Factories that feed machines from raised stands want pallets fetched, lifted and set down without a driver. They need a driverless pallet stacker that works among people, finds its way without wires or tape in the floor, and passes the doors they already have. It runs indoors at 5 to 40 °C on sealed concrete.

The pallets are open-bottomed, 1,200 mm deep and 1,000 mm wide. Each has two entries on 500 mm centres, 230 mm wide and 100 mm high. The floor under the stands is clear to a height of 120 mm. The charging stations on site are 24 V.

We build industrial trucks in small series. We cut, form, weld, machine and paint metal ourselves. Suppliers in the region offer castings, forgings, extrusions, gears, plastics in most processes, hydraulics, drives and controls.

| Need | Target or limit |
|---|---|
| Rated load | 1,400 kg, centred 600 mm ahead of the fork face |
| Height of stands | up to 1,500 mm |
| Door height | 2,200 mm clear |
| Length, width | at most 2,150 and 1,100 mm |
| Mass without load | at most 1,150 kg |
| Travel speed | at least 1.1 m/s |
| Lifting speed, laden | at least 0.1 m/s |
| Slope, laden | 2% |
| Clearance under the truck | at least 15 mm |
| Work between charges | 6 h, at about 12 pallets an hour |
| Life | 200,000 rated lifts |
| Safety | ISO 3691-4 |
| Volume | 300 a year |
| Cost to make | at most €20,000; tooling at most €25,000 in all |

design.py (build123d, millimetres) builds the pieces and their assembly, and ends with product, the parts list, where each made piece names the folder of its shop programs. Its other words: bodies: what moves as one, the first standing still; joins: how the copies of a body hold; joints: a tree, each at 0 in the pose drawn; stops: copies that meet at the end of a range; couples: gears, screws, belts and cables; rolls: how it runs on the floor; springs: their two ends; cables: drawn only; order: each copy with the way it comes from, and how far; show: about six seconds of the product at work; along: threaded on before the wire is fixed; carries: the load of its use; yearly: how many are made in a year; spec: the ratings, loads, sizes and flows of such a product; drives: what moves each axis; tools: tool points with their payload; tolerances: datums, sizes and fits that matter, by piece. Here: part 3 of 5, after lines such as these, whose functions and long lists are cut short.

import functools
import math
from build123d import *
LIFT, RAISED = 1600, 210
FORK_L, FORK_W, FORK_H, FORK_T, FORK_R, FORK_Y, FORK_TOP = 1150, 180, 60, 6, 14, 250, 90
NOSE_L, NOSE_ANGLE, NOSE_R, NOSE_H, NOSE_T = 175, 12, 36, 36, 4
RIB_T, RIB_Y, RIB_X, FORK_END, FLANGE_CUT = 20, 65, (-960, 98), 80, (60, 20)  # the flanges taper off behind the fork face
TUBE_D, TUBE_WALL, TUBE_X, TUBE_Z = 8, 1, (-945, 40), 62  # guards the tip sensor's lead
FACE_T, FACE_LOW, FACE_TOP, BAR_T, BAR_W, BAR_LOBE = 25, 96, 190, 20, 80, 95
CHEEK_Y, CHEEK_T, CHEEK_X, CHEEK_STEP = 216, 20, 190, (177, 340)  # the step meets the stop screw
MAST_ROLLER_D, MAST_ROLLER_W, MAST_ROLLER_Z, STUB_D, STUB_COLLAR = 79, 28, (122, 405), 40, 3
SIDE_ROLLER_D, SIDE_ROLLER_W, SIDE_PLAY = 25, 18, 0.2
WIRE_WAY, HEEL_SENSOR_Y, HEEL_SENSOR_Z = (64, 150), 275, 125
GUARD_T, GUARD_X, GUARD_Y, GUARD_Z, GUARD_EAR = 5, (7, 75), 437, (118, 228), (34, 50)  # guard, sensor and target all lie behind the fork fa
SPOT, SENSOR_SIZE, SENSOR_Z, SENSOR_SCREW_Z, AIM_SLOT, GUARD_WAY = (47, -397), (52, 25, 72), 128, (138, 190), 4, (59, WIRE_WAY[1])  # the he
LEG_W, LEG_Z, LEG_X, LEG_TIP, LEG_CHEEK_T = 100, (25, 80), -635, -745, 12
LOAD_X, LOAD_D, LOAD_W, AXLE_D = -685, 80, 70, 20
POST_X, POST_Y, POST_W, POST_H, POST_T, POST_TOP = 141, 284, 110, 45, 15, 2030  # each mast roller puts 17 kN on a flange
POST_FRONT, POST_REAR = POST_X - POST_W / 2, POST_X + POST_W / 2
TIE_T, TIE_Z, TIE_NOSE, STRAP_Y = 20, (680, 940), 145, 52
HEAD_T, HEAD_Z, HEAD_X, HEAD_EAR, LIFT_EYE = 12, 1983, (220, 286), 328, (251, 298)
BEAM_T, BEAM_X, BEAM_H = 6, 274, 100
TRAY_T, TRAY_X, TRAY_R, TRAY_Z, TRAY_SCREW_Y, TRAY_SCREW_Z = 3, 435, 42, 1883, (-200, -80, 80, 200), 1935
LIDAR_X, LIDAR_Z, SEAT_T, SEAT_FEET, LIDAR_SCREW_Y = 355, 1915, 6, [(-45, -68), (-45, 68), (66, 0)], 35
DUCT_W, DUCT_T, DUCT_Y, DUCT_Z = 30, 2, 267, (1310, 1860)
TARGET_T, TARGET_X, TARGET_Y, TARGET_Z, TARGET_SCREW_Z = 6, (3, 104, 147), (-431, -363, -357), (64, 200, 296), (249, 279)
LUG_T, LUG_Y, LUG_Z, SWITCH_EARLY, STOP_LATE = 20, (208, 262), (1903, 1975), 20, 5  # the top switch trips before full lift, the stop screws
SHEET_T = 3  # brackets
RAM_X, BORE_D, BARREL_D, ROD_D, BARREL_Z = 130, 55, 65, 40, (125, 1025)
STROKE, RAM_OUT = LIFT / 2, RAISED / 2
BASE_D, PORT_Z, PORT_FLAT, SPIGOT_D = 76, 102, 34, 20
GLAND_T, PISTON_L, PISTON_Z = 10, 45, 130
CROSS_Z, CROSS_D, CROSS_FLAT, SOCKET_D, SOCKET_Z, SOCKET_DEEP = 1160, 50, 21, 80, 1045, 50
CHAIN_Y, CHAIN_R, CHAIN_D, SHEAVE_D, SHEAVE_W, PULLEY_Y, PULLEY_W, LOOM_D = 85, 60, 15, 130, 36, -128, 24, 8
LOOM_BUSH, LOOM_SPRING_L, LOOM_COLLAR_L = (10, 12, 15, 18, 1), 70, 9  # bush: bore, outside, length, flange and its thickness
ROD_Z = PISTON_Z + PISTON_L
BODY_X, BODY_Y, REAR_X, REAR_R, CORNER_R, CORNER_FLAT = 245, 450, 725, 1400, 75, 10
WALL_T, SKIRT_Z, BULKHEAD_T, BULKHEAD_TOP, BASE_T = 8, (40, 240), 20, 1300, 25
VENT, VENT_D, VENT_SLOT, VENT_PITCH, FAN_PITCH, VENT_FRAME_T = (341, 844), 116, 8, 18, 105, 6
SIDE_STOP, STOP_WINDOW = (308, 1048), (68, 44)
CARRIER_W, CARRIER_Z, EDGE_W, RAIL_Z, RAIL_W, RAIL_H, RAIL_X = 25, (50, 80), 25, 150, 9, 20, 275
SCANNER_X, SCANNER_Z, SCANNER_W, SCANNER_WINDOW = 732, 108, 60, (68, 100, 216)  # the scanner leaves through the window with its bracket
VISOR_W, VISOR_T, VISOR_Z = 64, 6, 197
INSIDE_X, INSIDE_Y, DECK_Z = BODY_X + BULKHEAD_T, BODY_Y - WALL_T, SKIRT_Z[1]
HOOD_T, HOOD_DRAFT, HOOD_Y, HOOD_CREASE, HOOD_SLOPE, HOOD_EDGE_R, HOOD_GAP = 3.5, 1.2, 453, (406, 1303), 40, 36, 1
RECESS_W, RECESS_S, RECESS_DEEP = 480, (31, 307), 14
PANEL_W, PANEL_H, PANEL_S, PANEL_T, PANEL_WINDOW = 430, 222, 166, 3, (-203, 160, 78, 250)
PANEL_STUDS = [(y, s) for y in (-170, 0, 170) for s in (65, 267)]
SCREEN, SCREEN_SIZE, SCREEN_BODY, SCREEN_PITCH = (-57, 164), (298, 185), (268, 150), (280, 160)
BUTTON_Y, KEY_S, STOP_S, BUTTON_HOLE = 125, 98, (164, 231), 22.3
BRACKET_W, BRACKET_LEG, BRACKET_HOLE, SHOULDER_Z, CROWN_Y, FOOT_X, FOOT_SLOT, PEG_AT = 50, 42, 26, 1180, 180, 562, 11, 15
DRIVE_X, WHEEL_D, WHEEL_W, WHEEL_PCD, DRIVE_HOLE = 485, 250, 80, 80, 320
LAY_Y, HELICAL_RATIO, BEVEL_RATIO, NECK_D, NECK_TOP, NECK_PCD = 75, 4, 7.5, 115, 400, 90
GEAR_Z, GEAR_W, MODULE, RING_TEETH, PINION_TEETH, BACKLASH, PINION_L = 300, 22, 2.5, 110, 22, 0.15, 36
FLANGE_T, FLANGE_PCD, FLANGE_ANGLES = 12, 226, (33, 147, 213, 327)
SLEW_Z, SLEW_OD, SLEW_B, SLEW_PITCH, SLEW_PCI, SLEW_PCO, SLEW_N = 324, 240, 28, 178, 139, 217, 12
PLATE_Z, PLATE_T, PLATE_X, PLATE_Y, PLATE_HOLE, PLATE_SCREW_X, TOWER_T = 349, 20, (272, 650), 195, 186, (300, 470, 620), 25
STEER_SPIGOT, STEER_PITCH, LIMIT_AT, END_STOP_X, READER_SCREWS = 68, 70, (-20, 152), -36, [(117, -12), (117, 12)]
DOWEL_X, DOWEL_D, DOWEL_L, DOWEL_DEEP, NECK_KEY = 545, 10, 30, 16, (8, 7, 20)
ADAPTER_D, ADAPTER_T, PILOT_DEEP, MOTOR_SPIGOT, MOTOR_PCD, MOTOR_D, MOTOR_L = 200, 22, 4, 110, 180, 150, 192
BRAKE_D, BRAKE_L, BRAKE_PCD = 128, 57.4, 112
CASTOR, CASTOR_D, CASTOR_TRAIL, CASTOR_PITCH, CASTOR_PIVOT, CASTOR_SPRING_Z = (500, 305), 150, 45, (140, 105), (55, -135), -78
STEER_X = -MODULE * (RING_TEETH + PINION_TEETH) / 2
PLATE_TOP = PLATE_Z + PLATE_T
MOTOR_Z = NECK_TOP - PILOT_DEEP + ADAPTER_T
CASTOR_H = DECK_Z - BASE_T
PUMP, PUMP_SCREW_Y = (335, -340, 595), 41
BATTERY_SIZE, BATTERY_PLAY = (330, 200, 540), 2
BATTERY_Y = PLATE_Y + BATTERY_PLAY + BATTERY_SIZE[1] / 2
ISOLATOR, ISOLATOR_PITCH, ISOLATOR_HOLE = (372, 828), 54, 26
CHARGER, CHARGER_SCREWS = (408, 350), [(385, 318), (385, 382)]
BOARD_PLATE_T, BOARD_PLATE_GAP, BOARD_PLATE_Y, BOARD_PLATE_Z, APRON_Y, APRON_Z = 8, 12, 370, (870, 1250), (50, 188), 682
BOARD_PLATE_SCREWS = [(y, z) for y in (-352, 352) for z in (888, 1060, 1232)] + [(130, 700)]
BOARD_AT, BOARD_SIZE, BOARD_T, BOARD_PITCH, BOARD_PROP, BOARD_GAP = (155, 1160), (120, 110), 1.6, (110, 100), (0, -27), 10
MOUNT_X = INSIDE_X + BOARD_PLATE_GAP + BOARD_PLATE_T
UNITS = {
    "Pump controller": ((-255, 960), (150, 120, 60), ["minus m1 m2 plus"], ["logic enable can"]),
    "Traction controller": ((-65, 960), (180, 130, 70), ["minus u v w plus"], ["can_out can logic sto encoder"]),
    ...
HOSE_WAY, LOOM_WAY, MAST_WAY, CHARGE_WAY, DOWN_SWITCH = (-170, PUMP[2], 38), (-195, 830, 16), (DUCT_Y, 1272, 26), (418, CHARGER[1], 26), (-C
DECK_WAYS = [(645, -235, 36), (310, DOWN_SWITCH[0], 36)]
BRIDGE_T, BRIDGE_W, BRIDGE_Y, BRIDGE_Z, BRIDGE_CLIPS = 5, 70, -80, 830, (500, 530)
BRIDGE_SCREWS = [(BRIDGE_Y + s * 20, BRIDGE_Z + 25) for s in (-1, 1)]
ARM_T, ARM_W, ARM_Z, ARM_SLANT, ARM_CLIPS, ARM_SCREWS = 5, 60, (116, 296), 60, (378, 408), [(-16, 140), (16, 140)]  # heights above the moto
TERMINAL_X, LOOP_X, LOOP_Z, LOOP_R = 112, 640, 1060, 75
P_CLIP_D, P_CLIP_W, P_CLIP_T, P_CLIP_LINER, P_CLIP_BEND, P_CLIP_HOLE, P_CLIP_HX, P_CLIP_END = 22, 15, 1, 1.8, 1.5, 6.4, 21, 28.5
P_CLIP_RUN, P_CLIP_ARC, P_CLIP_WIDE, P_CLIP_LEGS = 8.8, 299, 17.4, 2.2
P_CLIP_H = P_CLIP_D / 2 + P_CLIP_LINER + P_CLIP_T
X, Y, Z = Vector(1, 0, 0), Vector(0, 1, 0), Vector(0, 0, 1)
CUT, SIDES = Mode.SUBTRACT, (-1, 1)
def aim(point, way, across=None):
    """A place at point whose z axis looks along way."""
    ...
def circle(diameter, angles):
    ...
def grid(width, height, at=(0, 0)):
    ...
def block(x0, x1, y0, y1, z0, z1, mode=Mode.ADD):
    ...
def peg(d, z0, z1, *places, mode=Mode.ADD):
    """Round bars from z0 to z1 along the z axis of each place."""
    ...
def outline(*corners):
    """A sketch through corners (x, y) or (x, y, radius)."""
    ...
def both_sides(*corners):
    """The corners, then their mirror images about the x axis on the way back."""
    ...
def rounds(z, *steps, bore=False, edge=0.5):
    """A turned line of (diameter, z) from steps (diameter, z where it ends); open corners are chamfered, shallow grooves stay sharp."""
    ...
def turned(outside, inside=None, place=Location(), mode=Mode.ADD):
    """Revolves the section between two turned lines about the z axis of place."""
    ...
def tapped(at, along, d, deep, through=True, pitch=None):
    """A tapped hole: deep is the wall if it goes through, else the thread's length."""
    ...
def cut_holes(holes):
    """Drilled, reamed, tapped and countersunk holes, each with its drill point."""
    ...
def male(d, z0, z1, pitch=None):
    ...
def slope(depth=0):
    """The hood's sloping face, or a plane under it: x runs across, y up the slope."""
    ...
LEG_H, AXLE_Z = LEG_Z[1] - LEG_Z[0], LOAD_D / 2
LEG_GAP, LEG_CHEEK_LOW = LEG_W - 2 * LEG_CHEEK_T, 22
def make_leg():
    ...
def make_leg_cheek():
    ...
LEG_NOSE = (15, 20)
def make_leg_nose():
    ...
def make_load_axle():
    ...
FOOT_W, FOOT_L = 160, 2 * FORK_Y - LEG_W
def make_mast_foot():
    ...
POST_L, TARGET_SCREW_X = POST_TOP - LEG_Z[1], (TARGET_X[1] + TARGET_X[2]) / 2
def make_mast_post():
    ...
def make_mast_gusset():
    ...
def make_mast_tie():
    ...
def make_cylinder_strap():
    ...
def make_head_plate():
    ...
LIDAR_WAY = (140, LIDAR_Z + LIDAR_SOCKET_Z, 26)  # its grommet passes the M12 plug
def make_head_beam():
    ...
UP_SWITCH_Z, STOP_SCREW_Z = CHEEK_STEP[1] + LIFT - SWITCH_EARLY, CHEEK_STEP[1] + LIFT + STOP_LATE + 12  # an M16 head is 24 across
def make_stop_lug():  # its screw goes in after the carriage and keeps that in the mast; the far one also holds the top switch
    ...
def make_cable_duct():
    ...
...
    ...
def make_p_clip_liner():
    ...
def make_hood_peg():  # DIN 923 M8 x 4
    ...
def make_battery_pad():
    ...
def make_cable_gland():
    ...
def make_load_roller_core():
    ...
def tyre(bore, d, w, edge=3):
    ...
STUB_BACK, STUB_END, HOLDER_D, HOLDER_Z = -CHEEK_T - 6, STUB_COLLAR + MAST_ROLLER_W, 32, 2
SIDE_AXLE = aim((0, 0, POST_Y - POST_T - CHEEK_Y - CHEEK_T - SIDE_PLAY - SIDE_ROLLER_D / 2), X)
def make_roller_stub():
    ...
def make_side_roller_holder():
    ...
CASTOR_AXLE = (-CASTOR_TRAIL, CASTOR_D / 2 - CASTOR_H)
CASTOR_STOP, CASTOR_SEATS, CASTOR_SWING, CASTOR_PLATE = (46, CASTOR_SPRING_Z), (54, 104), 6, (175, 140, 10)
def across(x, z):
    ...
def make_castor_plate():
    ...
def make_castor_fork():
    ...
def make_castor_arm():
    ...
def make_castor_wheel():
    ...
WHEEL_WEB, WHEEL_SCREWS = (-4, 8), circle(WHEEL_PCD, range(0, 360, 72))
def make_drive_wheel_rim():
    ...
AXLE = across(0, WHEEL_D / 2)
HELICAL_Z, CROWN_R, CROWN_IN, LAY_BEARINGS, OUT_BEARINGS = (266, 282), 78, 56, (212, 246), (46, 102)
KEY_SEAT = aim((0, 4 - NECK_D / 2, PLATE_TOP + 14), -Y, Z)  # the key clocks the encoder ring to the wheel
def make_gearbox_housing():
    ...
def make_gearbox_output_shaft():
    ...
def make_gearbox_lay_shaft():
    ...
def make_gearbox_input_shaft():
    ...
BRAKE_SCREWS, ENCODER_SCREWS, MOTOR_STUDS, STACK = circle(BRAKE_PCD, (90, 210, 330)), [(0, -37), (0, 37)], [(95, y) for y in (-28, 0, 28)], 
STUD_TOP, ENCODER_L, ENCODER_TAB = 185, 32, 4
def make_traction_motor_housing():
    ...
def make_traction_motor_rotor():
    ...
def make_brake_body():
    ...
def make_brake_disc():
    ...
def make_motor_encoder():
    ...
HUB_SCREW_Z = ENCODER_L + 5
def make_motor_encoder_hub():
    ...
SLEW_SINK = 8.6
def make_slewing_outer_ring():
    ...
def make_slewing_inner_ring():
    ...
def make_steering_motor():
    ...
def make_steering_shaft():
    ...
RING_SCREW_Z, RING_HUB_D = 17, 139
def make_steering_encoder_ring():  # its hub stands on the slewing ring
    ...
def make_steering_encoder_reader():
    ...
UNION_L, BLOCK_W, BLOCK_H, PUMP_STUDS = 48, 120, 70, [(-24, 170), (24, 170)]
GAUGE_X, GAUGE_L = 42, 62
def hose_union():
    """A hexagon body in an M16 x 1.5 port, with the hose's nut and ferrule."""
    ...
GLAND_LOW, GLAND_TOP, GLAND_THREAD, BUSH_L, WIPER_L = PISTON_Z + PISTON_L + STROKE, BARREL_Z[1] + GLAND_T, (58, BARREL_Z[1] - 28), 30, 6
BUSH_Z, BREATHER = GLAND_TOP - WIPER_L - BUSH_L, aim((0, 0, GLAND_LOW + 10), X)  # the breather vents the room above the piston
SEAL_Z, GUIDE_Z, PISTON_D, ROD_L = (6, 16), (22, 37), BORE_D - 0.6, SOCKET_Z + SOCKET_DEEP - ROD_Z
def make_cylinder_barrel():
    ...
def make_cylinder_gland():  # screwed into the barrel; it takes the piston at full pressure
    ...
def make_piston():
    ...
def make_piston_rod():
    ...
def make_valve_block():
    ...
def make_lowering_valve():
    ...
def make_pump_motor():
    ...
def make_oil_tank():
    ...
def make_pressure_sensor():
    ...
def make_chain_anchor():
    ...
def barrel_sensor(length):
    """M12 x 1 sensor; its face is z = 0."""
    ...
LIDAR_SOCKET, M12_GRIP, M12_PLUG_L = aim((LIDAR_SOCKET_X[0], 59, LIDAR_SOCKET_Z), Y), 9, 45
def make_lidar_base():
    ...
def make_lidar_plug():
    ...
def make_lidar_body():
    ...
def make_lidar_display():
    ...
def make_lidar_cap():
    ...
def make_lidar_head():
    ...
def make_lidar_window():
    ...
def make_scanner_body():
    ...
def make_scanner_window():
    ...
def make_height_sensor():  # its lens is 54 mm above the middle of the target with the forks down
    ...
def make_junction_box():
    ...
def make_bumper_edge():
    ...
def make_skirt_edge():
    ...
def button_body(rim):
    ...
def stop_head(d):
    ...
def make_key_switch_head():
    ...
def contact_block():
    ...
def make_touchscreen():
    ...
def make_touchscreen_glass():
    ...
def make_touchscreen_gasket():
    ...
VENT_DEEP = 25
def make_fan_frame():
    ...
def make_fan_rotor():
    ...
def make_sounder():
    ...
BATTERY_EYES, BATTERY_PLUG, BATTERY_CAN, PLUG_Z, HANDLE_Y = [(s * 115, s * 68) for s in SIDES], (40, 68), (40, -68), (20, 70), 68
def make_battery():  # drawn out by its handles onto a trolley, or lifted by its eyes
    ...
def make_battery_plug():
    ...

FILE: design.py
ISOLATOR_STUDS, ISOLATOR_DEEP, ISOLATOR_FACE, SPINDLE_W, SPINDLE_L = [(s * 15, 0) for s in SIDES], 66, -BULKHEAD_T - 2, 9, 5
SPINDLE_HOLES = [tapped((0, 0, ISOLATOR_FACE - SPINDLE_L), Z, 4, 12, through=False)]


def make_isolator_body():
    with BuildPart() as body:
        extrude(outline(*both_sides((-34, 34, 6), (34, 34, 6))), 5)
        turned(rounds(ISOLATOR_FACE, (ISOLATOR_HOLE - 1, 0), (56, ISOLATOR_DEEP - 16), edge=1))
        peg(16, ISOLATOR_DEEP - 16, ISOLATOR_DEEP, *ISOLATOR_STUDS)
        peg(5.5, 0, 5, *grid(ISOLATOR_PITCH, ISOLATOR_PITCH), mode=CUT)
        block(-SPINDLE_W / 2, SPINDLE_W / 2, -SPINDLE_W / 2, SPINDLE_W / 2, ISOLATOR_FACE - SPINDLE_L, ISOLATOR_FACE)
        cut_holes(SPINDLE_HOLES)
    return body.part


def make_isolator_handle():  # worked from the mast side, with the hood on
    face, socket = ISOLATOR_FACE, SPINDLE_W / 2 + 0.05
    with BuildPart() as handle:
        turned(rounds(face - 8, (44, face), edge=1))
        block(-28, 28, -6, 6, face - 28, face - 8)
        block(-socket, socket, -socket, socket, face - SPINDLE_L, face, mode=CUT)
        peg(4.5, face - 8, face, mode=CUT)
        peg(8, face - 28, face - 8, mode=CUT)
        peg(8, -6, 6, aim((20, 0, face - 18), Y), mode=CUT)  # for a padlock
    return handle.part


CONTACT_PITCH, POLE_L, PILOT_L = 40, 57, 33  # the pilots are shorter, so they make last and break first
POLES, PILOTS = ([(0, s * k * CONTACT_PITCH / 2) for s in SIDES] for k in (3, 1))


def make_charging_block():
    with BuildPart() as part:
        block(-36, 34, -82, 82, 0, 12)
        block(-8, 34, -82, 82, 12, 75)
        peg(6.6, 0, 12, *[(y - CHARGER[0], z - CHARGER[1]) for y, z in CHARGER_SCREWS], mode=CUT)
        peg(30, 0, 4, (CHARGE_WAY[0] - CHARGER[0], 0), mode=CUT)  # cable entry
        for places, length in ((POLES, POLE_L), (PILOTS, PILOT_L)):
            with Locations(*places):
                add(charging_contact(length), mode=CUT)
    return part.part


@functools.cache
def charging_contact(length):
    z0, z1 = (43.5 + s * length / 2 for s in SIDES)
    with BuildPart() as contact:
        block(34, 41, -15, 15, z0, z1)
        block(24, 34, -6, 6, z0 + 10, z1 - 10)
        block(18, 24, -12, 12, z0 + 5, z1 - 5)  # foot, moulded in
    return contact.part


STUD_H, SOCKET_H = 14, 8


def terminals(name):
    """A unit's studs and sockets by name, spread evenly over its face: (u, v, whether it is a stud)."""
    _, (w, h, _), studs, sockets = UNITS[name]
    rows = [row.split() for row in studs + sockets]
    return {key: (w * ((i + 0.5) / len(row) - 0.5), h * ((j + 0.5) / len(rows) - 0.5), j < len(studs)) for j, row in enumerate(rows) for i, key in enumerate(row)}


def electric_unit(name):
    """A bought unit for the controller plate: base, case, power studs and keyed sockets."""
    w, h, deep = UNITS[name][1]
    with BuildPart() as unit:
        block(-w / 2, w / 2, -h / 2 - 14, h / 2 + 14, 0, 4)
        extrude(Pos(0, 0, 4) * outline(*both_sides((-w / 2, h / 2, 6), (w / 2, h / 2, 6))), deep - 4)
        peg(5.5, 0, 4, *unit_screws(name), mode=CUT)
        for u, v, stud in terminals(name).values():
            if stud:
                peg(14, deep, deep + STUD_H, (u, v))
            else:
                extrude(Pos(u, v, deep) * outline((-10, -7), (10, -7), (10, 3), (6, 7), (-10, 7)), SOCKET_H)
    return unit.part


# ---------------------------------------------------------------- places
def upright(y):
    """For a plate drawn in x and z that lies on the -y side of y."""
    return Location(Plane.XZ.offset(-y))


def crosswise(x):
    """For a plate drawn in y and z that lies on the +x side of x."""
    return Location(Plane.YZ.offset(x))


def pair(y, t):
    """Plates of thickness t about -y and +y."""
    return [upright(s * y + t / 2) for s in SIDES]


HERE, UP, RAM, DRIVE = Location(), Pos(0, 0, RAISED), Pos(RAM_X, 0, RAM_OUT), Pos(DRIVE_X, 0, 0)
FORKS = [UP * Pos(0, s * FORK_Y, FORK_TOP) for s in SIDES]
LOAD_AXES = [aim((LOAD_X, s * FORK_Y, AXLE_Z), s * Y, Z) for s in SIDES]
LOAD_ENDS = [at * aim((0, 0, s * LOAD_W / 2), s * Z) for at in LOAD_AXES for s in SIDES]
STUBS = [UP * aim((x, s * (CHEEK_Y + CHEEK_T), z), s * Y, X * (x - POST_X)) for s in SIDES for x, z in MAST_ROLLERS]
CROSS = RAM * aim((0, 0, CROSS_Z), Y, -Z)
SHEAVES = [RAM * aim((0, s * CHAIN_Y, CROSS_Z), s * Y) for s in SIDES]
ANCHORS = [Pos(RAM_X + CHAIN_R, s * CHAIN_Y, TIE_Z[1] + TIE_T) for s in SIDES] + [UP * Pos(RAM_X - CHAIN_R, s * CHAIN_Y, FACE_TOP + BAR_T) for s in SIDES]
CYLINDER, CASTORS = Pos(RAM_X, 0, 0), [Pos(CASTOR[0], s * CASTOR[1], CASTOR_H) for s in SIDES]
ON_PLATE, MOTOR, WHEEL = DRIVE * Pos(0, 0, PLATE_TOP), DRIVE * Pos(0, 0, MOTOR_Z), DRIVE * AXLE
BRAKE, PINION, STEER = MOTOR * Pos(0, 0, MOTOR_L), DRIVE * Pos(STEER_X, 0, GEAR_Z), ON_PLATE * Pos(STEER_X, 0, 0)
LIDAR, POWER, BATTERY = Pos(LIDAR_X, 0, LIDAR_Z), Pos(*PUMP), Pos(INSIDE_X + BATTERY_SIZE[0] / 2, BATTERY_Y, DECK_Z)
PANEL, PANEL_FACE, CHARGE = Location(slope(RECESS_DEEP)), Location(slope(RECESS_DEEP - PANEL_T)), aim((BODY_X, *CHARGER), -X, Y)
PANEL_STOPS, KEY_SWITCH = [PANEL_FACE * Pos(BUTTON_Y, -s) for s in STOP_S], PANEL_FACE * Pos(BUTTON_Y, -KEY_S)
SIDE_STOPS = [aim((SIDE_STOP[0], s * INSIDE_Y, SIDE_STOP[1]), s * Y, X) for s in SIDES]
VENTS = [aim((VENT[0], s * (INSIDE_Y - VENT_FRAME_T), VENT[1]), -s * Y, X) for s in SIDES]
BOARD = crosswise(MOUNT_X) * Pos(*BOARD_AT)
FLIP, SWITCH_FACE, SHORT, LONG, END_WASHER_T = Rot(180, 0, 0), CHEEK_X + 2.5, 55, 85, 6
TIP_SENSORS = [at * aim((-FORK_L, 0, TIP_SENSOR_Z), X) for at in FORKS]
HEEL_SENSORS = [UP * aim((0, s * HEEL_SENSOR_Y, HEEL_SENSOR_Z), X) for s in SIDES]
STEER_LIMITS = [DRIVE * Pos(LIMIT_AT[0], s * LIMIT_AT[1], GEAR_Z + 2) for s in SIDES]
DOWN_LIMIT, UP_LIMIT = aim((SWITCH_FACE, *DOWN_SWITCH), X), aim((SWITCH_FACE, -DOWN_SWITCH[0], UP_SWITCH_Z), X)
LOOM_GUIDE, MAIN_SWITCH = Pos(RAM_X + CHAIN_R, PULLEY_Y, TIE_Z[1]), crosswise(INSIDE_X) * Pos(*ISOLATOR)
LOOM_SEAT = -LOOM_BUSH[4] - LOOM_SPRING_L
P_CLIPS = [aim((x, BRIDGE_Y, BRIDGE_Z + BRIDGE_T), Z, -Y) for x in BRIDGE_CLIPS] + [MOTOR * aim((P_CLIP_H, 0, z), -X, Y) for z in ARM_CLIPS]
P_CLIP_EYES, P_CLIP_WASHER_T = [at * Pos(P_CLIP_HX, 0, P_CLIP_LEGS) for at in P_CLIPS], 1.6


def on(place, points, z=0, flip=False):
    return [place * Pos(x, y, z) * (FLIP if flip else HERE) for x, y in points]


def along(places, z, flip=False):
    return [at * Pos(0, 0, z) * (FLIP if flip else HERE) for at in places]


# name: standard, diameter, length, places
SCREWS = {
    "Bumper screw": ("ISO10642", 6, 35, [aim(p + way * CARRIER_W, way) for p, way in CARRIER_SCREWS]),

    "Target screw": ("ISO4762", 6, 20, [aim((TARGET_SCREW_X, -POST_Y - TARGET_T, z), -Y) for z in TARGET_SCREW_Z]),
    "Castor screw, thread lock": ("ISO4762", 12, 30, on(HERE, CASTOR_SCREWS, CASTOR_H - CASTOR_PLATE[2], True)),
    "Scanner bracket screw": ("ISO4762", 6, 35, on(HERE, SCANNER_SCREWS, DECK_Z)),
    "Scanner screw": ("ISO4762", 5, 10, [aim((SCANNER_BACK - SHEET_T, y, z), -X) for y, z in SCANNER_FIX]),
    "Slewing ring screw, thread lock": ("ISO4762", 8, 35, on(DRIVE, circle(SLEW_PCO, SLEW_ANGLES), SLEW_Z + SLEW_SINK, True)),
    "Ring gear screw, thread lock": ("ISO4762", 8, 35, on(DRIVE, circle(SLEW_PCI, SLEW_ANGLES), SLEW_Z + SLEW_B - SLEW_SINK)),
    "Gearbox screw, thread lock": ("ISO4762", 10, 30, on(DRIVE, circle(FLANGE_PCD, FLANGE_ANGLES), GEAR_Z - FLANGE_T, True)),
    "Wheel screw, thread lock": ("ISO4762", 10, 25, on(WHEEL, WHEEL_SCREWS, WHEEL_WEB[0], True)),
    "Adapter screw": ("ISO10642", 8, 30, on(MOTOR, NECK_SCREWS, -PILOT_DEEP)),
    "Motor screw": ("ISO4762", 8, 30, on(MOTOR, MOTOR_SCREWS, 12)),
    "Brake screw": ("ISO4762", 6, 70, on(BRAKE, BRAKE_SCREWS, BRAKE_L)),
    "Encoder screw": ("ISO4762", 3, 10, on(BRAKE, ENCODER_SCREWS, BRAKE_L + ENCODER_TAB)),
    "Encoder set screw, thread lock": ("ISO4026", 4, 6, [BRAKE * aim((12 - 0.01, 0, BRAKE_L + HUB_SCREW_Z), X)]),
    "Ring set screw, thread lock": ("ISO4026", 5, 10, [ON_PLATE * aim((0, (NECK_D - PILOT_PLAY) / 2 + 10, 4 + RING_SCREW_Z), Y)]),
    "Reader screw": ("ISO4762", 4, 12, on(ON_PLATE, READER_SCREWS, 6)),
    "Steering motor screw": ("ISO4762", 6, 20, on(ON_PLATE, STEER_SCREWS, 10)),
    "Pinion screw, thread lock": ("ISO4762", 6, 20, along([PINION], -END_WASHER_T, True)),
    "Drive plate screw": ("ISO4762", 12, 40, on(ON_PLATE, PLATE_SCREWS)),
    "Steering stop screw": ("ISO4762", 10, 20, [aim((DRIVE_X + END_STOP_X, s * (PLATE_Y - TOWER_T), END_STOP_Z), -s * Y) for s in SIDES]),
    "Carriage stop screw, thread lock": ("ISO4762", 16, 20, [aim((POST_REAR, s * (CHEEK_Y + CHEEK_T / 2), STOP_SCREW_Z), -X) for s in SIDES]),
    "Strap screw": ("ISO4762", 8, 16, [aim((TIE_NOSE - SHEET_T, s * STRAP_Y, TIE_Z[1] + TIE_T / 2), -X) for s in SIDES]),
    "Crosshead set screw, thread lock": ("ISO4026", 10, 20, [RAM * aim((-ROD_D / 2 - 20, 0, SOCKET_Z + SOCKET_DEEP / 2), -X)]),
    "Height sensor screw, thread lock": ("ISO4762", 5, 12, [UP * aim((GUARD_X[0], SPOT[1], z), -X) for z in SENSOR_SCREW_Z]),
    "Junction box screw": ("ISO4762", 5, 12, on(UP * crosswise(FACE_T), JUNCTION_SCREWS, 4)),
    "Power unit screw": ("ISO4762", 10, 35, [aim((BODY_X, PUMP[1] + s * PUMP_SCREW_Y, PUMP[2]), -X) for s in SIDES]),
    "Vent screw": ("ISO4762", 4, 30, [p for at in VENTS for p in on(at, grid(FAN_PITCH, FAN_PITCH), VENT_DEEP)]),
    "Tray screw": ("ISO4762", 6, 16, [aim((BEAM_X - BEAM_T, y, TRAY_SCREW_Z), -X) for y in TRAY_SCREW_Y]),
    "Levelling screw, thread lock": ("ISO4762", 6, 35, on(LIDAR, SEAT_FEET, TRAY_Z - LIDAR_Z, True)),
    "Lidar screw": ("ISO4762", 6, 16, on(LIDAR, [(0, s * LIDAR_SCREW_Y) for s in SIDES], -SEAT_T, True)),
    "Controller plate screw": ("ISO4762", 6, 30, on(crosswise(MOUNT_X), BOARD_PLATE_SCREWS)),
    "Unit screw": ("ISO4762", 5, 12, on(crosswise(MOUNT_X), UNIT_SCREWS, 4)),
    "Board screw": ("ISO4762", 3, 6, on(BOARD, BOARD_SCREWS, BOARD_GAP + BOARD_T)),
    "Clamp screw": ("ISO4762", 6, 12, on(crosswise(INSIDE_X), CLAMP_TOP_SCREWS, SHEET_T) + on(HERE, CLAMP_FOOT_SCREWS, DECK_Z + SHEET_T)),
    "Charging block screw": ("ISO4762", 6, 25, [aim((BODY_X - 12, y, z), -X) for y, z in CHARGER_SCREWS]),
    "Screen screw": ("ISO4762", 3, 6, on(PANEL, grid(*SCREEN_PITCH, (SCREEN[0], -SCREEN[1])), 0, True)),
    "Hood screw": ("ISO4762", 6, 30, [aim((BODY_X, p.Y, p.Z), -X) for p in HOOD_SCREWS]),
    "Bridge screw": ("ISO4762", 8, 20, on(crosswise(INSIDE_X), BRIDGE_SCREWS, BRIDGE_T)),
    "Arm screw, thread lock": ("ISO4762", 6, 16, [MOTOR * aim((TERMINAL_X + ARM_T, y, z), X) for y, z in ARM_SCREWS]),
    "P-clip screw, thread lock": ("ISO4762", 6, 12, along(P_CLIP_EYES, P_CLIP_WASHER_T)),
    "Isolator screw": ("ISO4762", 5, 12, on(crosswise(INSIDE_X), ISOLATOR_SCREWS, 5)),
    "Isolator handle screw": ("ISO4762", 4, 12, along([MAIN_SWITCH], ISOLATOR_FACE - 8, True)),
}
PLACES = {name: row[3] for name, row in SCREWS.items()} | {name: [crosswise(MOUNT_X) * Pos(*row[0])] for name, row in UNITS.items()} | {
    "Leg": [Pos(LEG_X, s * FORK_Y, sum(LEG_Z) / 2) for s in SIDES],
    "Leg cheek": [upright(s * FORK_Y + k * (LEG_W - LEG_CHEEK_T) / 2 + LEG_CHEEK_T / 2) for s in SIDES for k in SIDES],
    "Leg nose": [Pos(LEG_TIP + LEG_NOSE[0] / 2, s * FORK_Y, LEG_Z[1] - 2 - LEG_NOSE[1] / 2) for s in SIDES],
    "Mast foot": [Pos(BODY_X - FOOT_W / 2, 0, sum(LEG_Z) / 2)],
    "Mast post": [Rot(0, 0, 90 + 90 * s) * Pos(-s * POST_X, -POST_Y, LEG_Z[1]) for s in SIDES],
    "Mast gusset": pair(POST_Y - TIE_T / 2 - 8, TIE_T),
    "Mast tie": [Pos(0, 0, z) for z in TIE_Z],
    "Head plate": [Pos(0, 0, HEAD_Z)],
    "Stop lug": [aim((POST_REAR + LUG_T, 0, 0), -X, -Y), crosswise(POST_REAR)],
    "Cable duct": [Pos(POST_REAR + DUCT_W / 2, DUCT_Y, DUCT_Z[0])],
    "Bulkhead": [crosswise(BODY_X)],
    "Base plate": [Pos(0, 0, CASTOR_H)],
    "Drive cheek": pair(PLATE_Y - TOWER_T / 2, TOWER_T),
    "Side plate": pair(BODY_Y - WALL_T / 2, WALL_T),
    "Button plate": along(SIDE_STOPS, -SHEET_T),
    "Battery rail": [Pos(INSIDE_X + 20, BATTERY_Y + BATTERY_SIZE[1] / 2 + BATTERY_PLAY, DECK_Z)],
    "Vent frame": along(VENTS, -VENT_FRAME_T), "Fan frame": VENTS[:1], "Fan rotor": VENTS[:1], "Sounder": VENTS[1:],
    "Bumper edge": [Pos(0, 0, CARRIER_MID - 2)],
    "Skirt edge": [Pos(0, 0, RAIL_Z), Pos(0, 0, RAIL_Z) * FLIP],
    "Load axle": LOAD_AXES, "Load roller core": LOAD_AXES, "Load roller tyre": LOAD_AXES,
    "Roller bearing inner ring": along(LOAD_ENDS, -14), "Roller bearing outer ring": along(LOAD_ENDS, -14), "Roller spacer": LOAD_ENDS,
    "Axle pin": [Pos(LOAD_X, s * (FORK_Y + (LEG_W - LEG_CHEEK_T) / 2), LEG_CHEEK_LOW + 0.5) for s in SIDES],
    "Castor plate": CASTORS, "Castor fork": CASTORS, "Castor arm": CASTORS,
    "Castor wheel": [at * across(*CASTOR_AXLE) for at in CASTORS],
    "Castor spring": [at * aim((CASTOR_SEATS[0], 0, CASTOR_SPRING_Z), X) for at in CASTORS],
    "Scanner body": [Pos(SCANNER_X, 0, SCANNER_Z)], "Scanner window": [Pos(SCANNER_X, 0, SCANNER_Z)], "Scanner visor": [Pos(0, 0, VISOR_Z)],
    "Drive plate": along([DRIVE], PLATE_Z), "Plate dowel": on(DRIVE, DOWELS, PLATE_Z - DOWEL_DEEP), "Neck key": [DRIVE * KEY_SEAT],
    "Slewing outer ring": along([DRIVE], SLEW_Z), "Slewing inner ring": along([DRIVE], SLEW_Z),
    "Ring gear": along([DRIVE], GEAR_Z),
    "Steering pinion": [PINION * Rot(0, 0, 180 / PINION_TEETH)], "Steering shaft": [STEER * Rot(0, 0, 180 / PINION_TEETH)],
    "Pinion washer": along([PINION], -END_WASHER_T),
    "Steering motor": [STEER],
    "Steering encoder ring": along([ON_PLATE], 4), "Steering encoder reader": [ON_PLATE],
    "Gearbox housing": [DRIVE], "Gearbox input shaft": [DRIVE], "Gearbox lay shaft": [DRIVE * Pos(0, LAY_Y, 0)], "Gearbox output shaft": [WHEEL],
    "Gearbox taper bearing": [WHEEL * Pos(0, 0, z) for z in OUT_BEARINGS],
    "Gearbox ball bearing": [DRIVE * Pos(0, LAY_Y, z) for z in LAY_BEARINGS] + along([DRIVE], 290),
    "Gearbox seal": along([WHEEL], 38),
    "Drive wheel rim": [WHEEL], "Drive wheel tyre": [WHEEL],
    "Motor adapter": along([MOTOR], -ADAPTER_T),
    "Traction motor housing": [MOTOR], "Traction motor stator": along([MOTOR], STACK[0]), "Traction motor rotor": [MOTOR],
    "Traction motor bearing": [MOTOR * Pos(0, 0, z) for z in (5, MOTOR_L - 22)],
    "Brake body": [BRAKE], "Brake disc": [BRAKE],
    "Motor encoder": along([BRAKE], BRAKE_L), "Motor encoder hub": along([BRAKE], BRAKE_L),
    "Limit switch": [*STEER_LIMITS, DOWN_LIMIT], "Top limit switch": [UP_LIMIT],
    "Switch nut": along(STEER_LIMITS, PLATE_TOP - GEAR_Z - 2) + along([DOWN_LIMIT], INSIDE_X - SWITCH_FACE) + along([UP_LIMIT], POST_REAR + LUG_T - SWITCH_FACE),
    "Cylinder barrel": [CYLINDER], "Cylinder gland": [CYLINDER],
    "Gland bush": along([CYLINDER], BUSH_Z), "Rod wiper": along([CYLINDER], GLAND_TOP - WIPER_L),
    "Burst valve": [aim((RAM_X, -PORT_FLAT, PORT_Z), -Y)],
    "Cylinder strap": along([CYLINDER], TIE_Z[1] + TIE_T / 2),
    "Piston": along([RAM], PISTON_Z), "Piston seal": along([RAM], PISTON_Z + SEAL_Z[0]), "Guide ring": along([RAM], PISTON_Z + GUIDE_Z[0]),
    "Piston rod": along([RAM], ROD_Z), "Crosshead socket": along([RAM], SOCKET_Z), "Crosshead shaft": [CROSS],
    "Chain sheave": SHEAVES, "Sheave bearing inner ring": along(SHEAVES, -BEARING_W / 2), "Sheave bearing outer ring": along(SHEAVES, -BEARING_W / 2),
    "Sheave bore circlip": along(SHEAVES, BEARING_W / 2), "Sheave circlip": along(SHEAVES, BEARING_W / 2),
    "Cable pulley": along([CROSS], PULLEY_Y), "Pulley circlip": along([CROSS], PULLEY_OUT, True),
    "Chain anchor": ANCHORS, "Anchor lock nut": ANCHORS, "Anchor nut": along(ANCHORS, -TIE_T, True),
    "Fork": FORKS, "Fork nose": FORKS, "Heel bar": FORKS, "Lead tube": [UP * aim((TUBE_X[0], s * TUBE_Y, TUBE_Z), X) for s in SIDES],
    "Fork rib": [UP * upright(s * FORK_Y + k * RIB_Y + RIB_T / 2) for s in SIDES for k in SIDES],
    "Carriage plate": [UP * crosswise(0)], "Carriage bar": along([UP], FACE_TOP), "Carriage cheek": [UP * at for at in pair(CHEEK_Y + CHEEK_T / 2, CHEEK_T)],
    "Backrest hoop": [UP], "Sensor guard": [UP], "Guard ear": [UP * crosswise(GUARD_X[0] + 3 * GUARD_T) * Pos(-GUARD_Y, GUARD_Z[1])], "Height sensor": [UP * Pos(0, SPOT[1], 0)],
    "Junction box": [UP * crosswise(FACE_T) * Pos(0, WIRE_WAY[1])],
    "Roller stub": STUBS, "Mast roller inner ring": along(STUBS, STUB_COLLAR), "Mast roller": along(STUBS, STUB_COLLAR + MAST_ROLLER_W / 2),
    "Side roller holder": STUBS, "Side roller": [at * SIDE_AXLE for at in STUBS], "Side roller screw": along(STUBS, HOLDER_Z - 40, True), "Side roller nut": along(STUBS, STUB_BACK, True),
    "Fork sensor": TIP_SENSORS + HEEL_SENSORS, "Sensor nut": along(TIP_SENSORS, NOSE_T) + along(HEEL_SENSORS, FACE_T),
    "Valve block": [POWER], "Pump motor": [POWER], "Oil tank": [POWER], "Lowering valve": [POWER * aim((BLOCK_W / 2, 25, 0), X, -Y)],
    "Hose union": [POWER * aim((0, BLOCK_W / 2, 0), Y)], "Pressure sensor": [POWER * aim((GAUGE_X, BLOCK_W / 2, 0), Y)],
    "Hose grommet": [aim((INSIDE_X, *HOSE_WAY[:2]), -X)],
    "Cable gland": [aim((INSIDE_X, *LOOM_WAY[:2]), X), UP * Pos(RAM_X - CHAIN_R, PULLEY_Y, FACE_TOP + BAR_T)],
    "Loom bush": [aim(LOOM_GUIDE.position, -Z)], "Loom spring": along([LOOM_GUIDE], LOOM_SEAT), "Loom collar": along([LOOM_GUIDE], LOOM_SEAT - LOOM_COLLAR_L),
    "Bulkhead grommet": [aim((INSIDE_X, y, z), -X) for y, z, _ in (MAST_WAY, CHARGE_WAY)], "Deck grommet": on(HERE, [way[:2] for way in DECK_WAYS], DECK_Z, True),
    "Carriage grommet": [UP * aim((WIRE_WAY[0], s * (FORK_Y + k * RIB_Y - RIB_T / 2), WIRE_WAY[1]), s * Y) for s in SIDES for k in SIDES[::s]]
    + [UP * aim((WIRE_WAY[0], s * (CHEEK_Y + CHEEK_T), WIRE_WAY[1]), -s * Y) for s in SIDES],
    "Cable bridge": [HERE], "Cable arm": [MOTOR], "P-clip band": P_CLIPS, "P-clip liner": P_CLIPS, "P-clip washer": P_CLIP_EYES,
    "Scanner clinch nut": on(HERE, SCANNER_SCREWS, CASTOR_H - SHEET_T, True),
    "Lidar grommet": [aim((BEAM_X - BEAM_T, *LIDAR_WAY[:2]), X)], "Lidar plug": [LIDAR * LIDAR_SOCKET],
    "Battery pad": [aim((BATTERY_END - 110, BATTERY_Y, BATTERY_TOP), -Z, X), aim((BATTERY_END, BATTERY_Y, BATTERY_TOP - 110), -X, Z)],
    "Clinch nut": [aim((BEAM_X + TRAY_T, y, TRAY_SCREW_Z), X) for y in TRAY_SCREW_Y],
    "Levelling spring": on(LIDAR, SEAT_FEET, TRAY_Z + TRAY_T - LIDAR_Z), "Lidar seat": along([LIDAR], -SEAT_T),
    **{f"Lidar {part}": [LIDAR] for part in ("base", "body", "display", "cap", "head", "window")},
    "Plate spacer": on(crosswise(INSIDE_X), BOARD_PLATE_SCREWS), "Controller plate": [crosswise(INSIDE_X + BOARD_PLATE_GAP)],
    "Board standoff": on(BOARD, BOARD_SCREWS), "Output board": along([BOARD], BOARD_GAP),
    "Battery": [BATTERY], "Battery plug": on(BATTERY, [BATTERY_PLUG], BATTERY_SIZE[2]), "Battery eye": on(BATTERY, BATTERY_EYES, BATTERY_SIZE[2]),
    "Isolator body": [MAIN_SWITCH], "Isolator handle": [MAIN_SWITCH],
    "Charging block": [CHARGE], "Plus contact": on(CHARGE, POLES[:1]), "Pilot contact": on(CHARGE, PILOTS), "Minus contact": on(CHARGE, POLES[1:]),
    "Hood bracket": HOOD_BRACKETS, "Hood foot": HOOD_FEET, "Hood peg": [Pos(p) for p in HOOD_PEGS],
    "Hood clinch nut": [at * aim((BRACKET_HOLE, -SHEET_T, 0), -Y) for at in HOOD_BRACKETS],
    "Screen panel": [PANEL], **{name: on(PANEL_FACE, [(SCREEN[0], -SCREEN[1])]) for name in ("Touchscreen", "Touchscreen gasket", "Touchscreen glass")},
    "Panel stud": on(PANEL, [(y, -s) for y, s in PANEL_STUDS], 0, True),
    "Panel washer": on(PANEL, [(y, -s) for y, s in PANEL_STUDS], -HOOD_T, True),
    "Panel nut": on(PANEL, [(y, -s) for y, s in PANEL_STUDS], -HOOD_T - 1, True),
    **{f"{kind} {part}": along(places, -PANEL_T - 6 if part == "nut" else 0) for kind,
       places in (("Panel stop button", PANEL_STOPS), ("Side stop button", SIDE_STOPS), ("Key switch", [KEY_SWITCH]))
       for part in ("body", "head", "nut", "contacts")},
    **{name: [HERE] for name in ("Head beam", "Skirt", "Bumper carrier", "Height target", "Scanner bracket", "Tray floor", "Tray wall", "Battery clamp", "Hood")},
}


def copies(name, piece=None):
    """The piece at each of its places."""
    piece = piece or screw(*SCREWS[name][:3])
    return [at * piece for at in PLACES[name]]


if __name__ == "__main__":
    assembly = Compound(children=[
        *copies("Bulkhead", make_bulkhead()),  # Bulkhead
        *copies("Leg", make_leg()),  # Leg
        *copies("Hood", make_hood()),  # Hood
        *copies("Head beam", make_head_beam()),  # Head beam
        *copies("Skirt", make_skirt()),  # Skirt
        *copies("Bumper carrier", make_bumper_carrier()),  # Bumper carrier
        *copies("Height target", make_height_target()),  # Height target
        *copies("Scanner bracket", make_scanner_bracket()),  # Scanner bracket
        *copies("Tray floor", make_tray_floor()),  # Tray floor
        *copies("Tray wall", make_tray_wall()),  # Tray wall
        *copies("Battery clamp", make_battery_clamp()),  # Battery clamp
        *copies("Leg cheek", make_leg_cheek()),  # Leg cheek
        *copies("Leg nose", make_leg_nose()),  # Leg nose
        *copies("Mast foot", make_mast_foot()),  # Mast foot
        *copies("Mast post", make_mast_post()),  # Mast post
        *copies("Mast gusset", make_mast_gusset()),  # Mast gusset
        *copies("Mast tie", make_mast_tie()),  # Mast tie
        *copies("Head plate", make_head_plate()),  # Head plate
        *copies("Stop lug", make_stop_lug()),  # Stop lug
        *copies("Cable duct", make_cable_duct()),  # Cable duct
        *copies("Base plate", make_base_plate()),  # Base plate
        *copies("Drive cheek", make_drive_cheek()),  # Drive cheek
        *copies("Side plate", make_side_plate()),  # Side plate
        *copies("Button plate", make_button_plate()),  # Button plate
        *copies("Battery rail", make_battery_rail()),  # Battery rail
        *copies("Vent frame", make_vent_frame()),  # Vent frame
        *copies("Fan frame", make_fan_frame()),  # Fan frame
        *copies("Fan rotor", make_fan_rotor()),  # Fan rotor
        *copies("Sounder", make_sounder()),  # Sounder
        *copies("Bumper edge", make_bumper_edge()),  # Bumper edge
        *copies("Skirt edge", make_skirt_edge()),  # Skirt edge
        *copies("Load axle", make_load_axle()),  # Load axle
        *copies("Load roller core", make_load_roller_core()),  # Load roller core
        *copies("Load roller tyre", tyre(60, LOAD_D, LOAD_W)),  # Load roller tyre
        *copies("Roller bearing inner ring", ring(20, 28.6, 14)),  # Roller bearing inner ring
        *copies("Roller bearing outer ring", ring(28.7, 47, 14)),  # Roller bearing outer ring
        *copies("Roller spacer", ring(20.1, 27, (LEG_GAP - LOAD_W) / 2 - 0.2)),  # Roller spacer
        *copies("Axle pin", ring(3, 5, 40)),  # Axle pin
        *copies("Castor plate", make_castor_plate()),  # Castor plate
        *copies("Castor fork", make_castor_fork()),  # Castor fork
        *copies("Castor arm", make_castor_arm()),  # Castor arm
        *copies("Castor wheel", make_castor_wheel()),  # Castor wheel
        *copies("Castor spring", ring(14, 25, CASTOR_SEATS[1] - CASTOR_SEATS[0])),  # Castor spring
        *copies("Scanner body", make_scanner_body()),  # Scanner body
        *copies("Scanner window", make_scanner_window()),  # Scanner window
        *copies("Scanner visor", make_scanner_visor()),  # Scanner visor
        *copies("Drive plate", make_drive_plate()),  # Drive plate
        *copies("Plate dowel", make_plate_dowel()),  # Plate dowel
        *copies("Slewing outer ring", make_slewing_outer_ring()),  # Slewing outer ring
        *copies("Slewing inner ring", make_slewing_inner_ring()),  # Slewing inner ring
        *copies("Ring gear", make_ring_gear()),  # Ring gear
        *copies("Steering pinion", make_steering_pinion()),  # Steering pinion
        *copies("Steering shaft", make_steering_shaft()),  # Steering shaft
        *copies("Pinion washer", ring(6.4, 26, END_WASHER_T)),  # Pinion washer
        *copies("Steering motor", make_steering_motor()),  # Steering motor
        *copies("Steering encoder ring", make_steering_encoder_ring()),  # Steering encoder ring
        *copies("Neck key", make_neck_key()),  # Neck key
        *copies("Steering encoder reader", make_steering_encoder_reader()),  # Steering encoder reader
        *copies("Gearbox housing", make_gearbox_housing()),  # Gearbox housing
        *copies("Gearbox input shaft", make_gearbox_input_shaft()),  # Gearbox input shaft
        *copies("Gearbox lay shaft", make_gearbox_lay_shaft()),  # Gearbox lay shaft
        *copies("Gearbox output shaft", make_gearbox_output_shaft()),  # Gearbox output shaft
        *copies("Gearbox taper bearing", ring(35.02, 72, 18)),  # Gearbox taper bearing
        *copies("Gearbox ball bearing", ring(20.02, 42, 12)),  # Gearbox ball bearing
        *copies("Gearbox seal", ring(32.6, 62.4, 7)),  # Gearbox seal
        *copies("Drive wheel rim", make_drive_wheel_rim()),  # Drive wheel rim
        *copies("Drive wheel tyre", tyre(200, WHEEL_D, WHEEL_W)),  # Drive wheel tyre
        *copies("Motor adapter", make_motor_adapter()),  # Motor adapter
        *copies("Traction motor housing", make_traction_motor_housing()),  # Traction motor housing
        *copies("Traction motor stator", ring(81, 134, STACK[1] - STACK[0])),  # Traction motor stator
        *copies("Traction motor rotor", make_traction_motor_rotor()),  # Traction motor rotor
        *copies("Traction motor bearing", ring(20.02, 47, 14)),  # Traction motor bearing
        *copies("Brake body", make_brake_body()),  # Brake body
        *copies("Brake disc", make_brake_disc()),  # Brake disc
        *copies("Motor encoder", make_motor_encoder()),  # Motor encoder
        *copies("Motor encoder hub", make_motor_encoder_hub()),  # Motor encoder hub
        *copies("Limit switch", barrel_sensor(LONG)),  # Limit switch
        *copies("Top limit switch", barrel_sensor(SHORT)),  # Top limit switch
        *copies("Switch nut", nut(12)),  # Switch nut
        *copies("Cylinder barrel", make_cylinder_barrel()),  # Cylinder barrel
        *copies("Cylinder gland", make_cylinder_gland()),  # Cylinder gland
        *copies("Gland bush", ring(ROD_D + 0.06, ROD_D + 4, BUSH_L)),  # Gland bush
        *copies("Rod wiper", ring(ROD_D - 0.4, ROD_D + 10, WIPER_L)),  # Rod wiper
        *copies("Burst valve", hose_union()),  # Burst valve
        *copies("Cylinder strap", make_cylinder_strap()),  # Cylinder strap
        *copies("Piston", make_piston()),  # Piston
        *copies("Piston seal", ring(BORE_D - 10, BORE_D + 1.4, SEAL_Z[1] - SEAL_Z[0])),  # Piston seal
        *copies("Guide ring", ring(BORE_D - 5, BORE_D - 0.2, GUIDE_Z[1] - GUIDE_Z[0])),  # Guide ring
        *copies("Piston rod", make_piston_rod()),  # Piston rod
        *copies("Crosshead socket", make_crosshead_socket()),  # Crosshead socket

        *copies("Crosshead shaft", make_crosshead_shaft()),  # Crosshead shaft
        *copies("Chain sheave", make_chain_sheave()),  # Chain sheave
        *copies("Sheave bearing inner ring", ring(35, 50, BEARING_W)),  # Sheave bearing inner ring
        *copies("Sheave bearing outer ring", ring(50.1, BEARING_D, BEARING_W)),  # Sheave bearing outer ring
        *copies("Sheave bore circlip", circlip(83.5, -6, -8.5, 2.5, 10)),  # Sheave bore circlip
        *copies("Sheave circlip", circlip(33, 3.5, 5.6, 1.5, 5)),  # Sheave circlip
        *copies("Cable pulley", make_cable_pulley()),  # Cable pulley
        *copies("Pulley circlip", circlip(28.6, 3.2, 5, 1.5, 4)),  # Pulley circlip
        *copies("Chain anchor", make_chain_anchor()),  # Chain anchor
        *copies("Anchor lock nut", nut(16)),  # Anchor lock nut
        *copies("Anchor nut", nut(16)),  # Anchor nut
        *copies("Fork", make_fork()),  # Fork
        *copies("Fork nose", make_fork_nose()),  # Fork nose
        *copies("Fork rib", make_fork_rib()),  # Fork rib
        *copies("Heel bar", make_heel_bar()),  # Heel bar
        *copies("Lead tube", make_lead_tube()),  # Lead tube
        *copies("Carriage plate", make_carriage_plate()),  # Carriage plate
        *copies("Carriage bar", make_carriage_bar()),  # Carriage bar
        *copies("Carriage cheek", make_carriage_cheek()),  # Carriage cheek
        *copies("Backrest hoop", make_backrest_hoop()),  # Backrest hoop
        *copies("Sensor guard", make_sensor_guard()),  # Sensor guard
        *copies("Guard ear", make_guard_ear()),  # Guard ear
        *copies("Height sensor", make_height_sensor()),  # Height sensor
        *copies("Junction box", make_junction_box()),  # Junction box
        *copies("Roller stub", make_roller_stub()),  # Roller stub
        *copies("Mast roller inner ring", ring(STUB_D, 56, MAST_ROLLER_W)),  # Mast roller inner ring
        *copies("Mast roller", tyre(56.1, MAST_ROLLER_D, MAST_ROLLER_W, 1)),  # Mast roller
        *copies("Side roller holder", make_side_roller_holder()),  # Side roller holder
        *copies("Side roller", tyre(12.06, SIDE_ROLLER_D, SIDE_ROLLER_W, 1)),  # Side roller
        *copies("Side roller screw", screw("ISO4026", 10, 40)),  # Side roller screw
        *copies("Side roller nut", nut(10)),  # Side roller nut
        *copies("Fork sensor", barrel_sensor(SHORT)),  # Fork sensor
        *copies("Sensor nut", nut(12)),  # Sensor nut
        *copies("Valve block", make_valve_block()),  # Valve block
        *copies("Pump motor", make_pump_motor()),  # Pump motor
        *copies("Oil tank", make_oil_tank()),  # Oil tank
        *copies("Lowering valve", make_lowering_valve()),  # Lowering valve
        *copies("Hose union", hose_union()),  # Hose union
        *copies("Pressure sensor", make_pressure_sensor()),  # Pressure sensor
        *copies("Hose grommet", grommet(HOSE_WAY[2], BULKHEAD_T, 30)),  # Hose grommet
        *copies("Cable gland", make_cable_gland()),  # Cable gland
        *copies("Loom bush", make_loom_bush()),  # Loom bush
        *copies("Loom spring", ring(10.5, 13, LOOM_SPRING_L)),  # Loom spring
        *copies("Loom collar", ring(LOOM_D - 0.4, 20, LOOM_COLLAR_L)),  # Loom collar
        *copies("Bulkhead grommet", grommet(MAST_WAY[2], BULKHEAD_T, 20)),  # Bulkhead grommet
        *copies("Deck grommet", grommet(DECK_WAYS[0][2], BASE_T, 28)),  # Deck grommet
        *copies("Carriage grommet", grommet(20, RIB_T, 16.5)),  # Carriage grommet
        *copies("Cable bridge", make_cable_bridge()),  # Cable bridge
        *copies("Cable arm", make_cable_arm()),  # Cable arm
        *copies("P-clip band", make_p_clip_band()),  # P-clip band
        *copies("P-clip liner", make_p_clip_liner()),  # P-clip liner
        *copies("P-clip washer", ring(6.4, 12, P_CLIP_WASHER_T)),  # P-clip washer
        *copies("Scanner clinch nut", make_clinch_nut()),  # Scanner clinch nut
        *copies("Lidar grommet", grommet(LIDAR_WAY[2], BEAM_T + TRAY_T, 20)),  # Lidar grommet
        *copies("Lidar plug", make_lidar_plug()),  # Lidar plug
        *copies("Battery pad", make_battery_pad()),  # Battery pad
        *copies("Clinch nut", make_clinch_nut()),  # Clinch nut
        *copies("Levelling spring", ring(6.5, 16, LIDAR_Z - SEAT_T - TRAY_Z - TRAY_T + 2, -1)),  # Levelling spring
        *copies("Lidar seat", make_lidar_seat()),  # Lidar seat
        *copies("Lidar base", make_lidar_base()),  # Lidar base
        *copies("Lidar body", make_lidar_body()),  # Lidar body
        *copies("Lidar display", make_lidar_display()),  # Lidar display
        *copies("Lidar cap", make_lidar_cap()),  # Lidar cap
        *copies("Lidar head", make_lidar_head()),  # Lidar head
        *copies("Lidar window", make_lidar_window()),  # Lidar window
        *copies("Plate spacer", ring(6.4, 12, BOARD_PLATE_GAP)),  # Plate spacer
        *copies("Controller plate", make_controller_plate()),  # Controller plate
        *copies("Board standoff", make_board_standoff()),  # Board standoff
        *copies("Output board", make_output_board()),  # Output board
        *copies("Battery", make_battery()),  # Battery
        *copies("Battery plug", make_battery_plug()),  # Battery plug
        *copies("Battery eye", make_battery_eye()),  # Battery eye
        *copies("Isolator body", make_isolator_body()),  # Isolator body
        *copies("Isolator handle", make_isolator_handle()),  # Isolator handle
        *copies("Charging block", make_charging_block()),  # Charging block
        *copies("Plus contact", charging_contact(POLE_L)),  # Plus contact
        *copies("Pilot contact", charging_contact(PILOT_L)),  # Pilot contact
        *copies("Minus contact", charging_contact(POLE_L)),  # Minus contact
        *copies("Hood bracket", make_hood_bracket()),  # Hood bracket
        *copies("Hood foot", make_hood_foot()),  # Hood foot
        *copies("Hood peg", make_hood_peg()),  # Hood peg
        *copies("Hood clinch nut", make_clinch_nut()),  # Hood clinch nut
        *copies("Screen panel", make_screen_panel()),  # Screen panel
        *copies("Touchscreen", make_touchscreen()),  # Touchscreen
        *copies("Touchscreen gasket", make_touchscreen_gasket()),  # Touchscreen gasket
        *copies("Touchscreen glass", make_touchscreen_glass()),  # Touchscreen glass
        *copies("Panel stud", make_panel_stud()),  # Panel stud
        *copies("Panel washer", ring(4.3, 12, 1)),  # Panel washer
        *copies("Panel nut", nut(4)),  # Panel nut
        *copies("Panel stop button body", button_body(11)),  # Panel stop button body
        *copies("Panel stop button head", stop_head(40)),  # Panel stop button head
        *copies("Panel stop button nut", ring(22, 29, 6)),  # Panel stop button nut
        *copies("Panel stop button contacts", contact_block()),  # Panel stop button contacts
        *copies("Side stop button body", button_body(11)),  # Side stop button body
        *copies("Side stop button head", stop_head(30)),  # Side stop button head
        *copies("Side stop button nut", ring(22, 29, 6)),  # Side stop button nut
        *copies("Side stop button contacts", contact_block()),  # Side stop button contacts
        *copies("Key switch body", button_body(9)),  # Key switch body
        *copies("Key switch head", make_key_switch_head()),  # Key switch head
        *copies("Key switch nut", ring(22, 29, 6)),  # Key switch nut
        *copies("Key switch contacts", contact_block()),  # Key switch contacts
        *copies("Pump controller", electric_unit("Pump controller")),  # Pump controller
        *copies("Traction controller", electric_unit("Traction controller")),  # Traction controller
        *copies("Steering fuse", electric_unit("Steering fuse")),  # Steering fuse
        *copies("Main contactor", electric_unit("Main contactor")),  # Main contactor
        *copies("Fuse holder", electric_unit("Fuse holder")),  # Fuse holder
        *copies("Steering drive", electric_unit("Steering drive")),  # Steering drive
        *copies("Navigation computer", electric_unit("Navigation computer")),  # Navigation computer
        *copies("Radio", electric_unit("Radio")),  # Radio
        *copies("Safety controller", electric_unit("Safety controller")),  # Safety controller
        *copies("Converter", electric_unit("Converter")),  # Converter
        *copies("Precharge relay", electric_unit("Precharge relay")),  # Precharge relay
        *copies("Control fuse", electric_unit("Control fuse")),  # Control fuse
        *copies("Charge contactor", electric_unit("Charge contactor")),  # Charge contactor
        *copies("Charge fuse", electric_unit("Charge fuse")),  # Charge fuse
        *copies("Bumper screw"),  # Bumper screw
        *copies("Target screw"),  # Target screw
        *copies("Castor screw, thread lock"),  # Castor screw, thread lock
        *copies("Scanner bracket screw"),  # Scanner bracket screw
        *copies("Scanner screw"),  # Scanner screw
        *copies("Slewing ring screw, thread lock"),  # Slewing ring screw, thread lock
        *copies("Ring gear screw, thread lock"),  # Ring gear screw, thread lock
        *copies("Gearbox screw, thread lock"),  # Gearbox screw, thread lock
        *copies("Wheel screw, thread lock"),  # Wheel screw, thread lock
        *copies("Adapter screw"),  # Adapter screw
        *copies("Motor screw"),  # Motor screw
        *copies("Brake screw"),  # Brake screw
        *copies("Encoder screw"),  # Encoder screw
        *copies("Encoder set screw, thread lock"),  # Encoder set screw, thread lock
        *copies("Ring set screw, thread lock"),  # Ring set screw, thread lock
        *copies("Reader screw"),  # Reader screw
        *copies("Steering motor screw"),  # Steering motor screw
        *copies("Pinion screw, thread lock"),  # Pinion screw, thread lock
        *copies("Drive plate screw"),  # Drive plate screw
        *copies("Steering stop screw"),  # Steering stop screw
        *copies("Carriage stop screw, thread lock"),  # Carriage stop screw, thread lock
        *copies("Strap screw"),  # Strap screw
        *copies("Crosshead set screw, thread lock"),  # Crosshead set screw, thread lock
        *copies("Height sensor screw, thread lock"),  # Height sensor screw, thread lock
        *copies("Junction box screw"),  # Junction box screw
        *copies("Power unit screw"),  # Power unit screw
        *copies("Vent screw"),  # Vent screw
        *copies("Tray screw"),  # Tray screw
        *copies("Levelling screw, thread lock"),  # Levelling screw, thread lock
        *copies("Lidar screw"),  # Lidar screw
        *copies("Controller plate screw"),  # Controller plate screw
        *copies("Unit screw"),  # Unit screw
        *copies("Board screw"),  # Board screw
        *copies("Clamp screw"),  # Clamp screw
        *copies("Charging block screw"),  # Charging block screw
        *copies("Screen screw"),  # Screen screw
        *copies("Hood screw"),  # Hood screw
        *copies("Bridge screw"),  # Bridge screw
        *copies("Arm screw, thread lock"),  # Arm screw, thread lock
        *copies("P-clip screw, thread lock"),  # P-clip screw, thread lock
        *copies("Isolator screw"),  # Isolator screw
        *copies("Isolator handle screw"),  # Isolator handle screw
    ])


# ---------------------------------------------------------------- product: pieces
GREY, BLACK, WHITE, BLUE, RED = "#48484a paint", "#1c1c1e paint", "#f0f0ee plastic", "#4f8fd0 paint", "#e0484c plastic"
DARK, RUBBER, ZINC, STEEL = "#303034 plastic", "black rubber", "zinc steel", "steel C45"
S355, S235, C45 = "structural steel S355", "mild steel S235", "steel C45"


def made(material, finish, *names):
    return {name: {"folder": name.lower().replace(" ", "_"), "material": material, "finish": finish} for name in names}


def bought(title, *parts):
    """A bought unit; each of its parts is (name, material, finish, grams) and its threads, if any."""
    return {name: {"bought": title, "material": material, "finish": finish, "grams": grams} | ({"threads": more[0]} if more else {}) for name, material, finish, grams,
            *more in parts}


def standard(title, *names):
    return {name: {"bought": title} for name in names}


def button(title, kind, head):
    nut = [male(22, 0, 6, 1.5)[0] | {"male": False}]
    return bought(title, (f"{kind} body", "zinc", "chrome", 40, male(22, -13, -0.5, 1.5)), (f"{kind} head", "PA6", head, 15), (f"{kind} nut", "PA6", DARK, 2, nut),
                  (f"{kind} contacts", "PA6", DARK, 25))


ALU, IRON, POLYURETHANE = "aluminium 6061-T6", "cast iron", "TPU"
PIECES = {
    **made(S355, GREY, "Leg", "Leg cheek", "Leg nose", "Mast foot", "Mast gusset", "Mast tie", "Head plate", "Bulkhead", "Base plate", "Drive cheek", "Drive plate",
           "Fork rib", "Carriage plate", "Carriage bar", "Carriage cheek", "Fork", "Stop lug", "Heel bar"),
    **made("case-hardening steel 16MnCr5", GREY, "Mast post"),
    **made(S235, GREY, "Head beam", "Cable duct", "Side plate", "Button plate", "Vent frame", "Skirt", "Battery rail", "Tray floor", "Tray wall",
           "Fork nose", "Lead tube", "Backrest hoop", "Sensor guard", "Guard ear", "Scanner bracket", "Scanner visor"),
    **made(S235, BLACK, "Height target", "Screen panel", "Lidar seat"),
    **made(S235, ZINC, "Cylinder strap", "Battery clamp", "Cable bridge", "Cable arm", "Hood bracket", "Hood foot"),
    **made(S355, BLACK, "Crosshead socket", "Crosshead shaft"),
    **made("alloy steel 42CrMo4", "blackened steel", "Chain sheave", "Load axle", "Ring gear", "Steering pinion"),  # quenched and tempered as sold
    **made("acetal (POM)", "#1c1c1e plastic", "Cable pulley"),
    **made(ALU, ALU, "Motor adapter"),
    **made("aluminium 5052-H32", ALU, "Controller plate"),
    **made("aluminium 6061-T4", "#f0f0ee paint", "Bumper carrier"),
    **made("ABS", WHITE, "Hood"),
    **made("FR4", "#1f6b3a plastic", "Output board"),
    **{name: {"bought": f"{kind} M{d}x{length}"} for name, (kind, d, length, _) in SCREWS.items()},
    **standard("ISO4032 M4", "Panel nut"),
    **standard("ISO7089 M6", "P-clip washer"),
    **standard("ISO4032 M16", "Anchor nut", "Anchor lock nut"),
    **standard("ISO4035 M12x1", "Switch nut", "Sensor nut"),
    **standard("BEARING 6204", "Roller bearing inner ring", "Roller bearing outer ring"),
    **standard("BEARING 6307", "Sheave bearing inner ring", "Sheave bearing outer ring"),
    **standard("CLINCH M6", "Clinch nut", "Scanner clinch nut", "Hood clinch nut"),
    **standard("GLAND M16", "Cable gland"),
    **standard(f"ISO2338 {DOWEL_D}x{DOWEL_L}", "Plate dowel"),
    **bought("parallel key DIN6885 A 8 x 7 x 20, steel C45", ("Neck key", C45, STEEL, 8)),
    **bought("eye bolt DIN580 M10, 230 kg, steel C15E, zinc-plated", ("Battery eye", S235, ZINC, 93, male(10, -17, 0))),
    **bought("flanged plain bush 10 x 12 x 15, flange 18, plastic", ("Loom bush", "filled PA6", DARK, 1)),
    **bought("compression spring 1.25 x 13 x 110, 20 turns, 0.77 N/mm", ("Loom spring", "spring steel", ZINC, 10)),
    **bought("split clamp collar 8 x 20 x 9 for cable", ("Loom collar", "PA6", DARK, 3)),
    **bought("rubber grommet 20 x 26 for a 9 mm wall", ("Lidar grommet", "rubber NBR", RUBBER, 4)),
    **bought("rubber grommet 16.5 x 20 for a 20 mm wall", ("Carriage grommet", "rubber NBR", RUBBER, 3)),
    **bought("rubber grommet 20 x 26 for a 20 mm wall", ("Bulkhead grommet", "rubber NBR", RUBBER, 7)),
    **bought("rubber grommet 28 x 36 for a 25 mm wall", ("Deck grommet", "rubber NBR", RUBBER, 14)),
    **bought("rubber grommet 30 x 38 for a 20 mm wall", ("Hose grommet", "rubber NBR", RUBBER, 13)),  # passes the hose's nut, 25.4 over its corners
    **bought("slotted shoulder screw DIN 923 M8 x 4, steel 5.8, with a locking patch", ("Hood peg", S235, ZINC, 12, male(8, -11, 0))),
    **bought("self-adhesive rubber pad 120 x 60 x 6", ("Battery pad", "rubber NBR", RUBBER, 50)),
    **bought("rubber-lined steel cable clamp for 22 mm, band 15 x 1, M6 eye 21 from the middle", ("P-clip band", S235, ZINC, 13.7), ("P-clip liner", "rubber EPDM", RUBBER, 3)),
    **bought("moulded cable plug M12, 8 pins, straight, keyed", ("Lidar plug", "PA6", DARK, 14, [male(12, 0, M12_GRIP, 1)[0] | {"male": False}])),
    **bought("weld stud M4 x 12, ISO 13918 PT, steel 4.8, copper plated", ("Panel stud", S235, "copper", 1.3, male(4, 2, 12))),
    **bought("large or penny washer ISO7093 M4, 12 x 1, zinc steel", ("Panel washer", S235, ZINC, 0.8)),
    **bought("shaft end washer 6.4 x 26 x 6, zinc steel", ("Pinion washer", C45, ZINC, 23)),
    **bought("shim washer 20 x 27 x 2.8", ("Roller spacer", S235, ZINC, 5.6)),
    **bought("polyurethane die spring 6.5 x 16 x 25, 90 Shore A", ("Levelling spring", POLYURETHANE, "#c0281e plastic", 5)),  # squeezed by 2; each screw levels by 1.5 either way
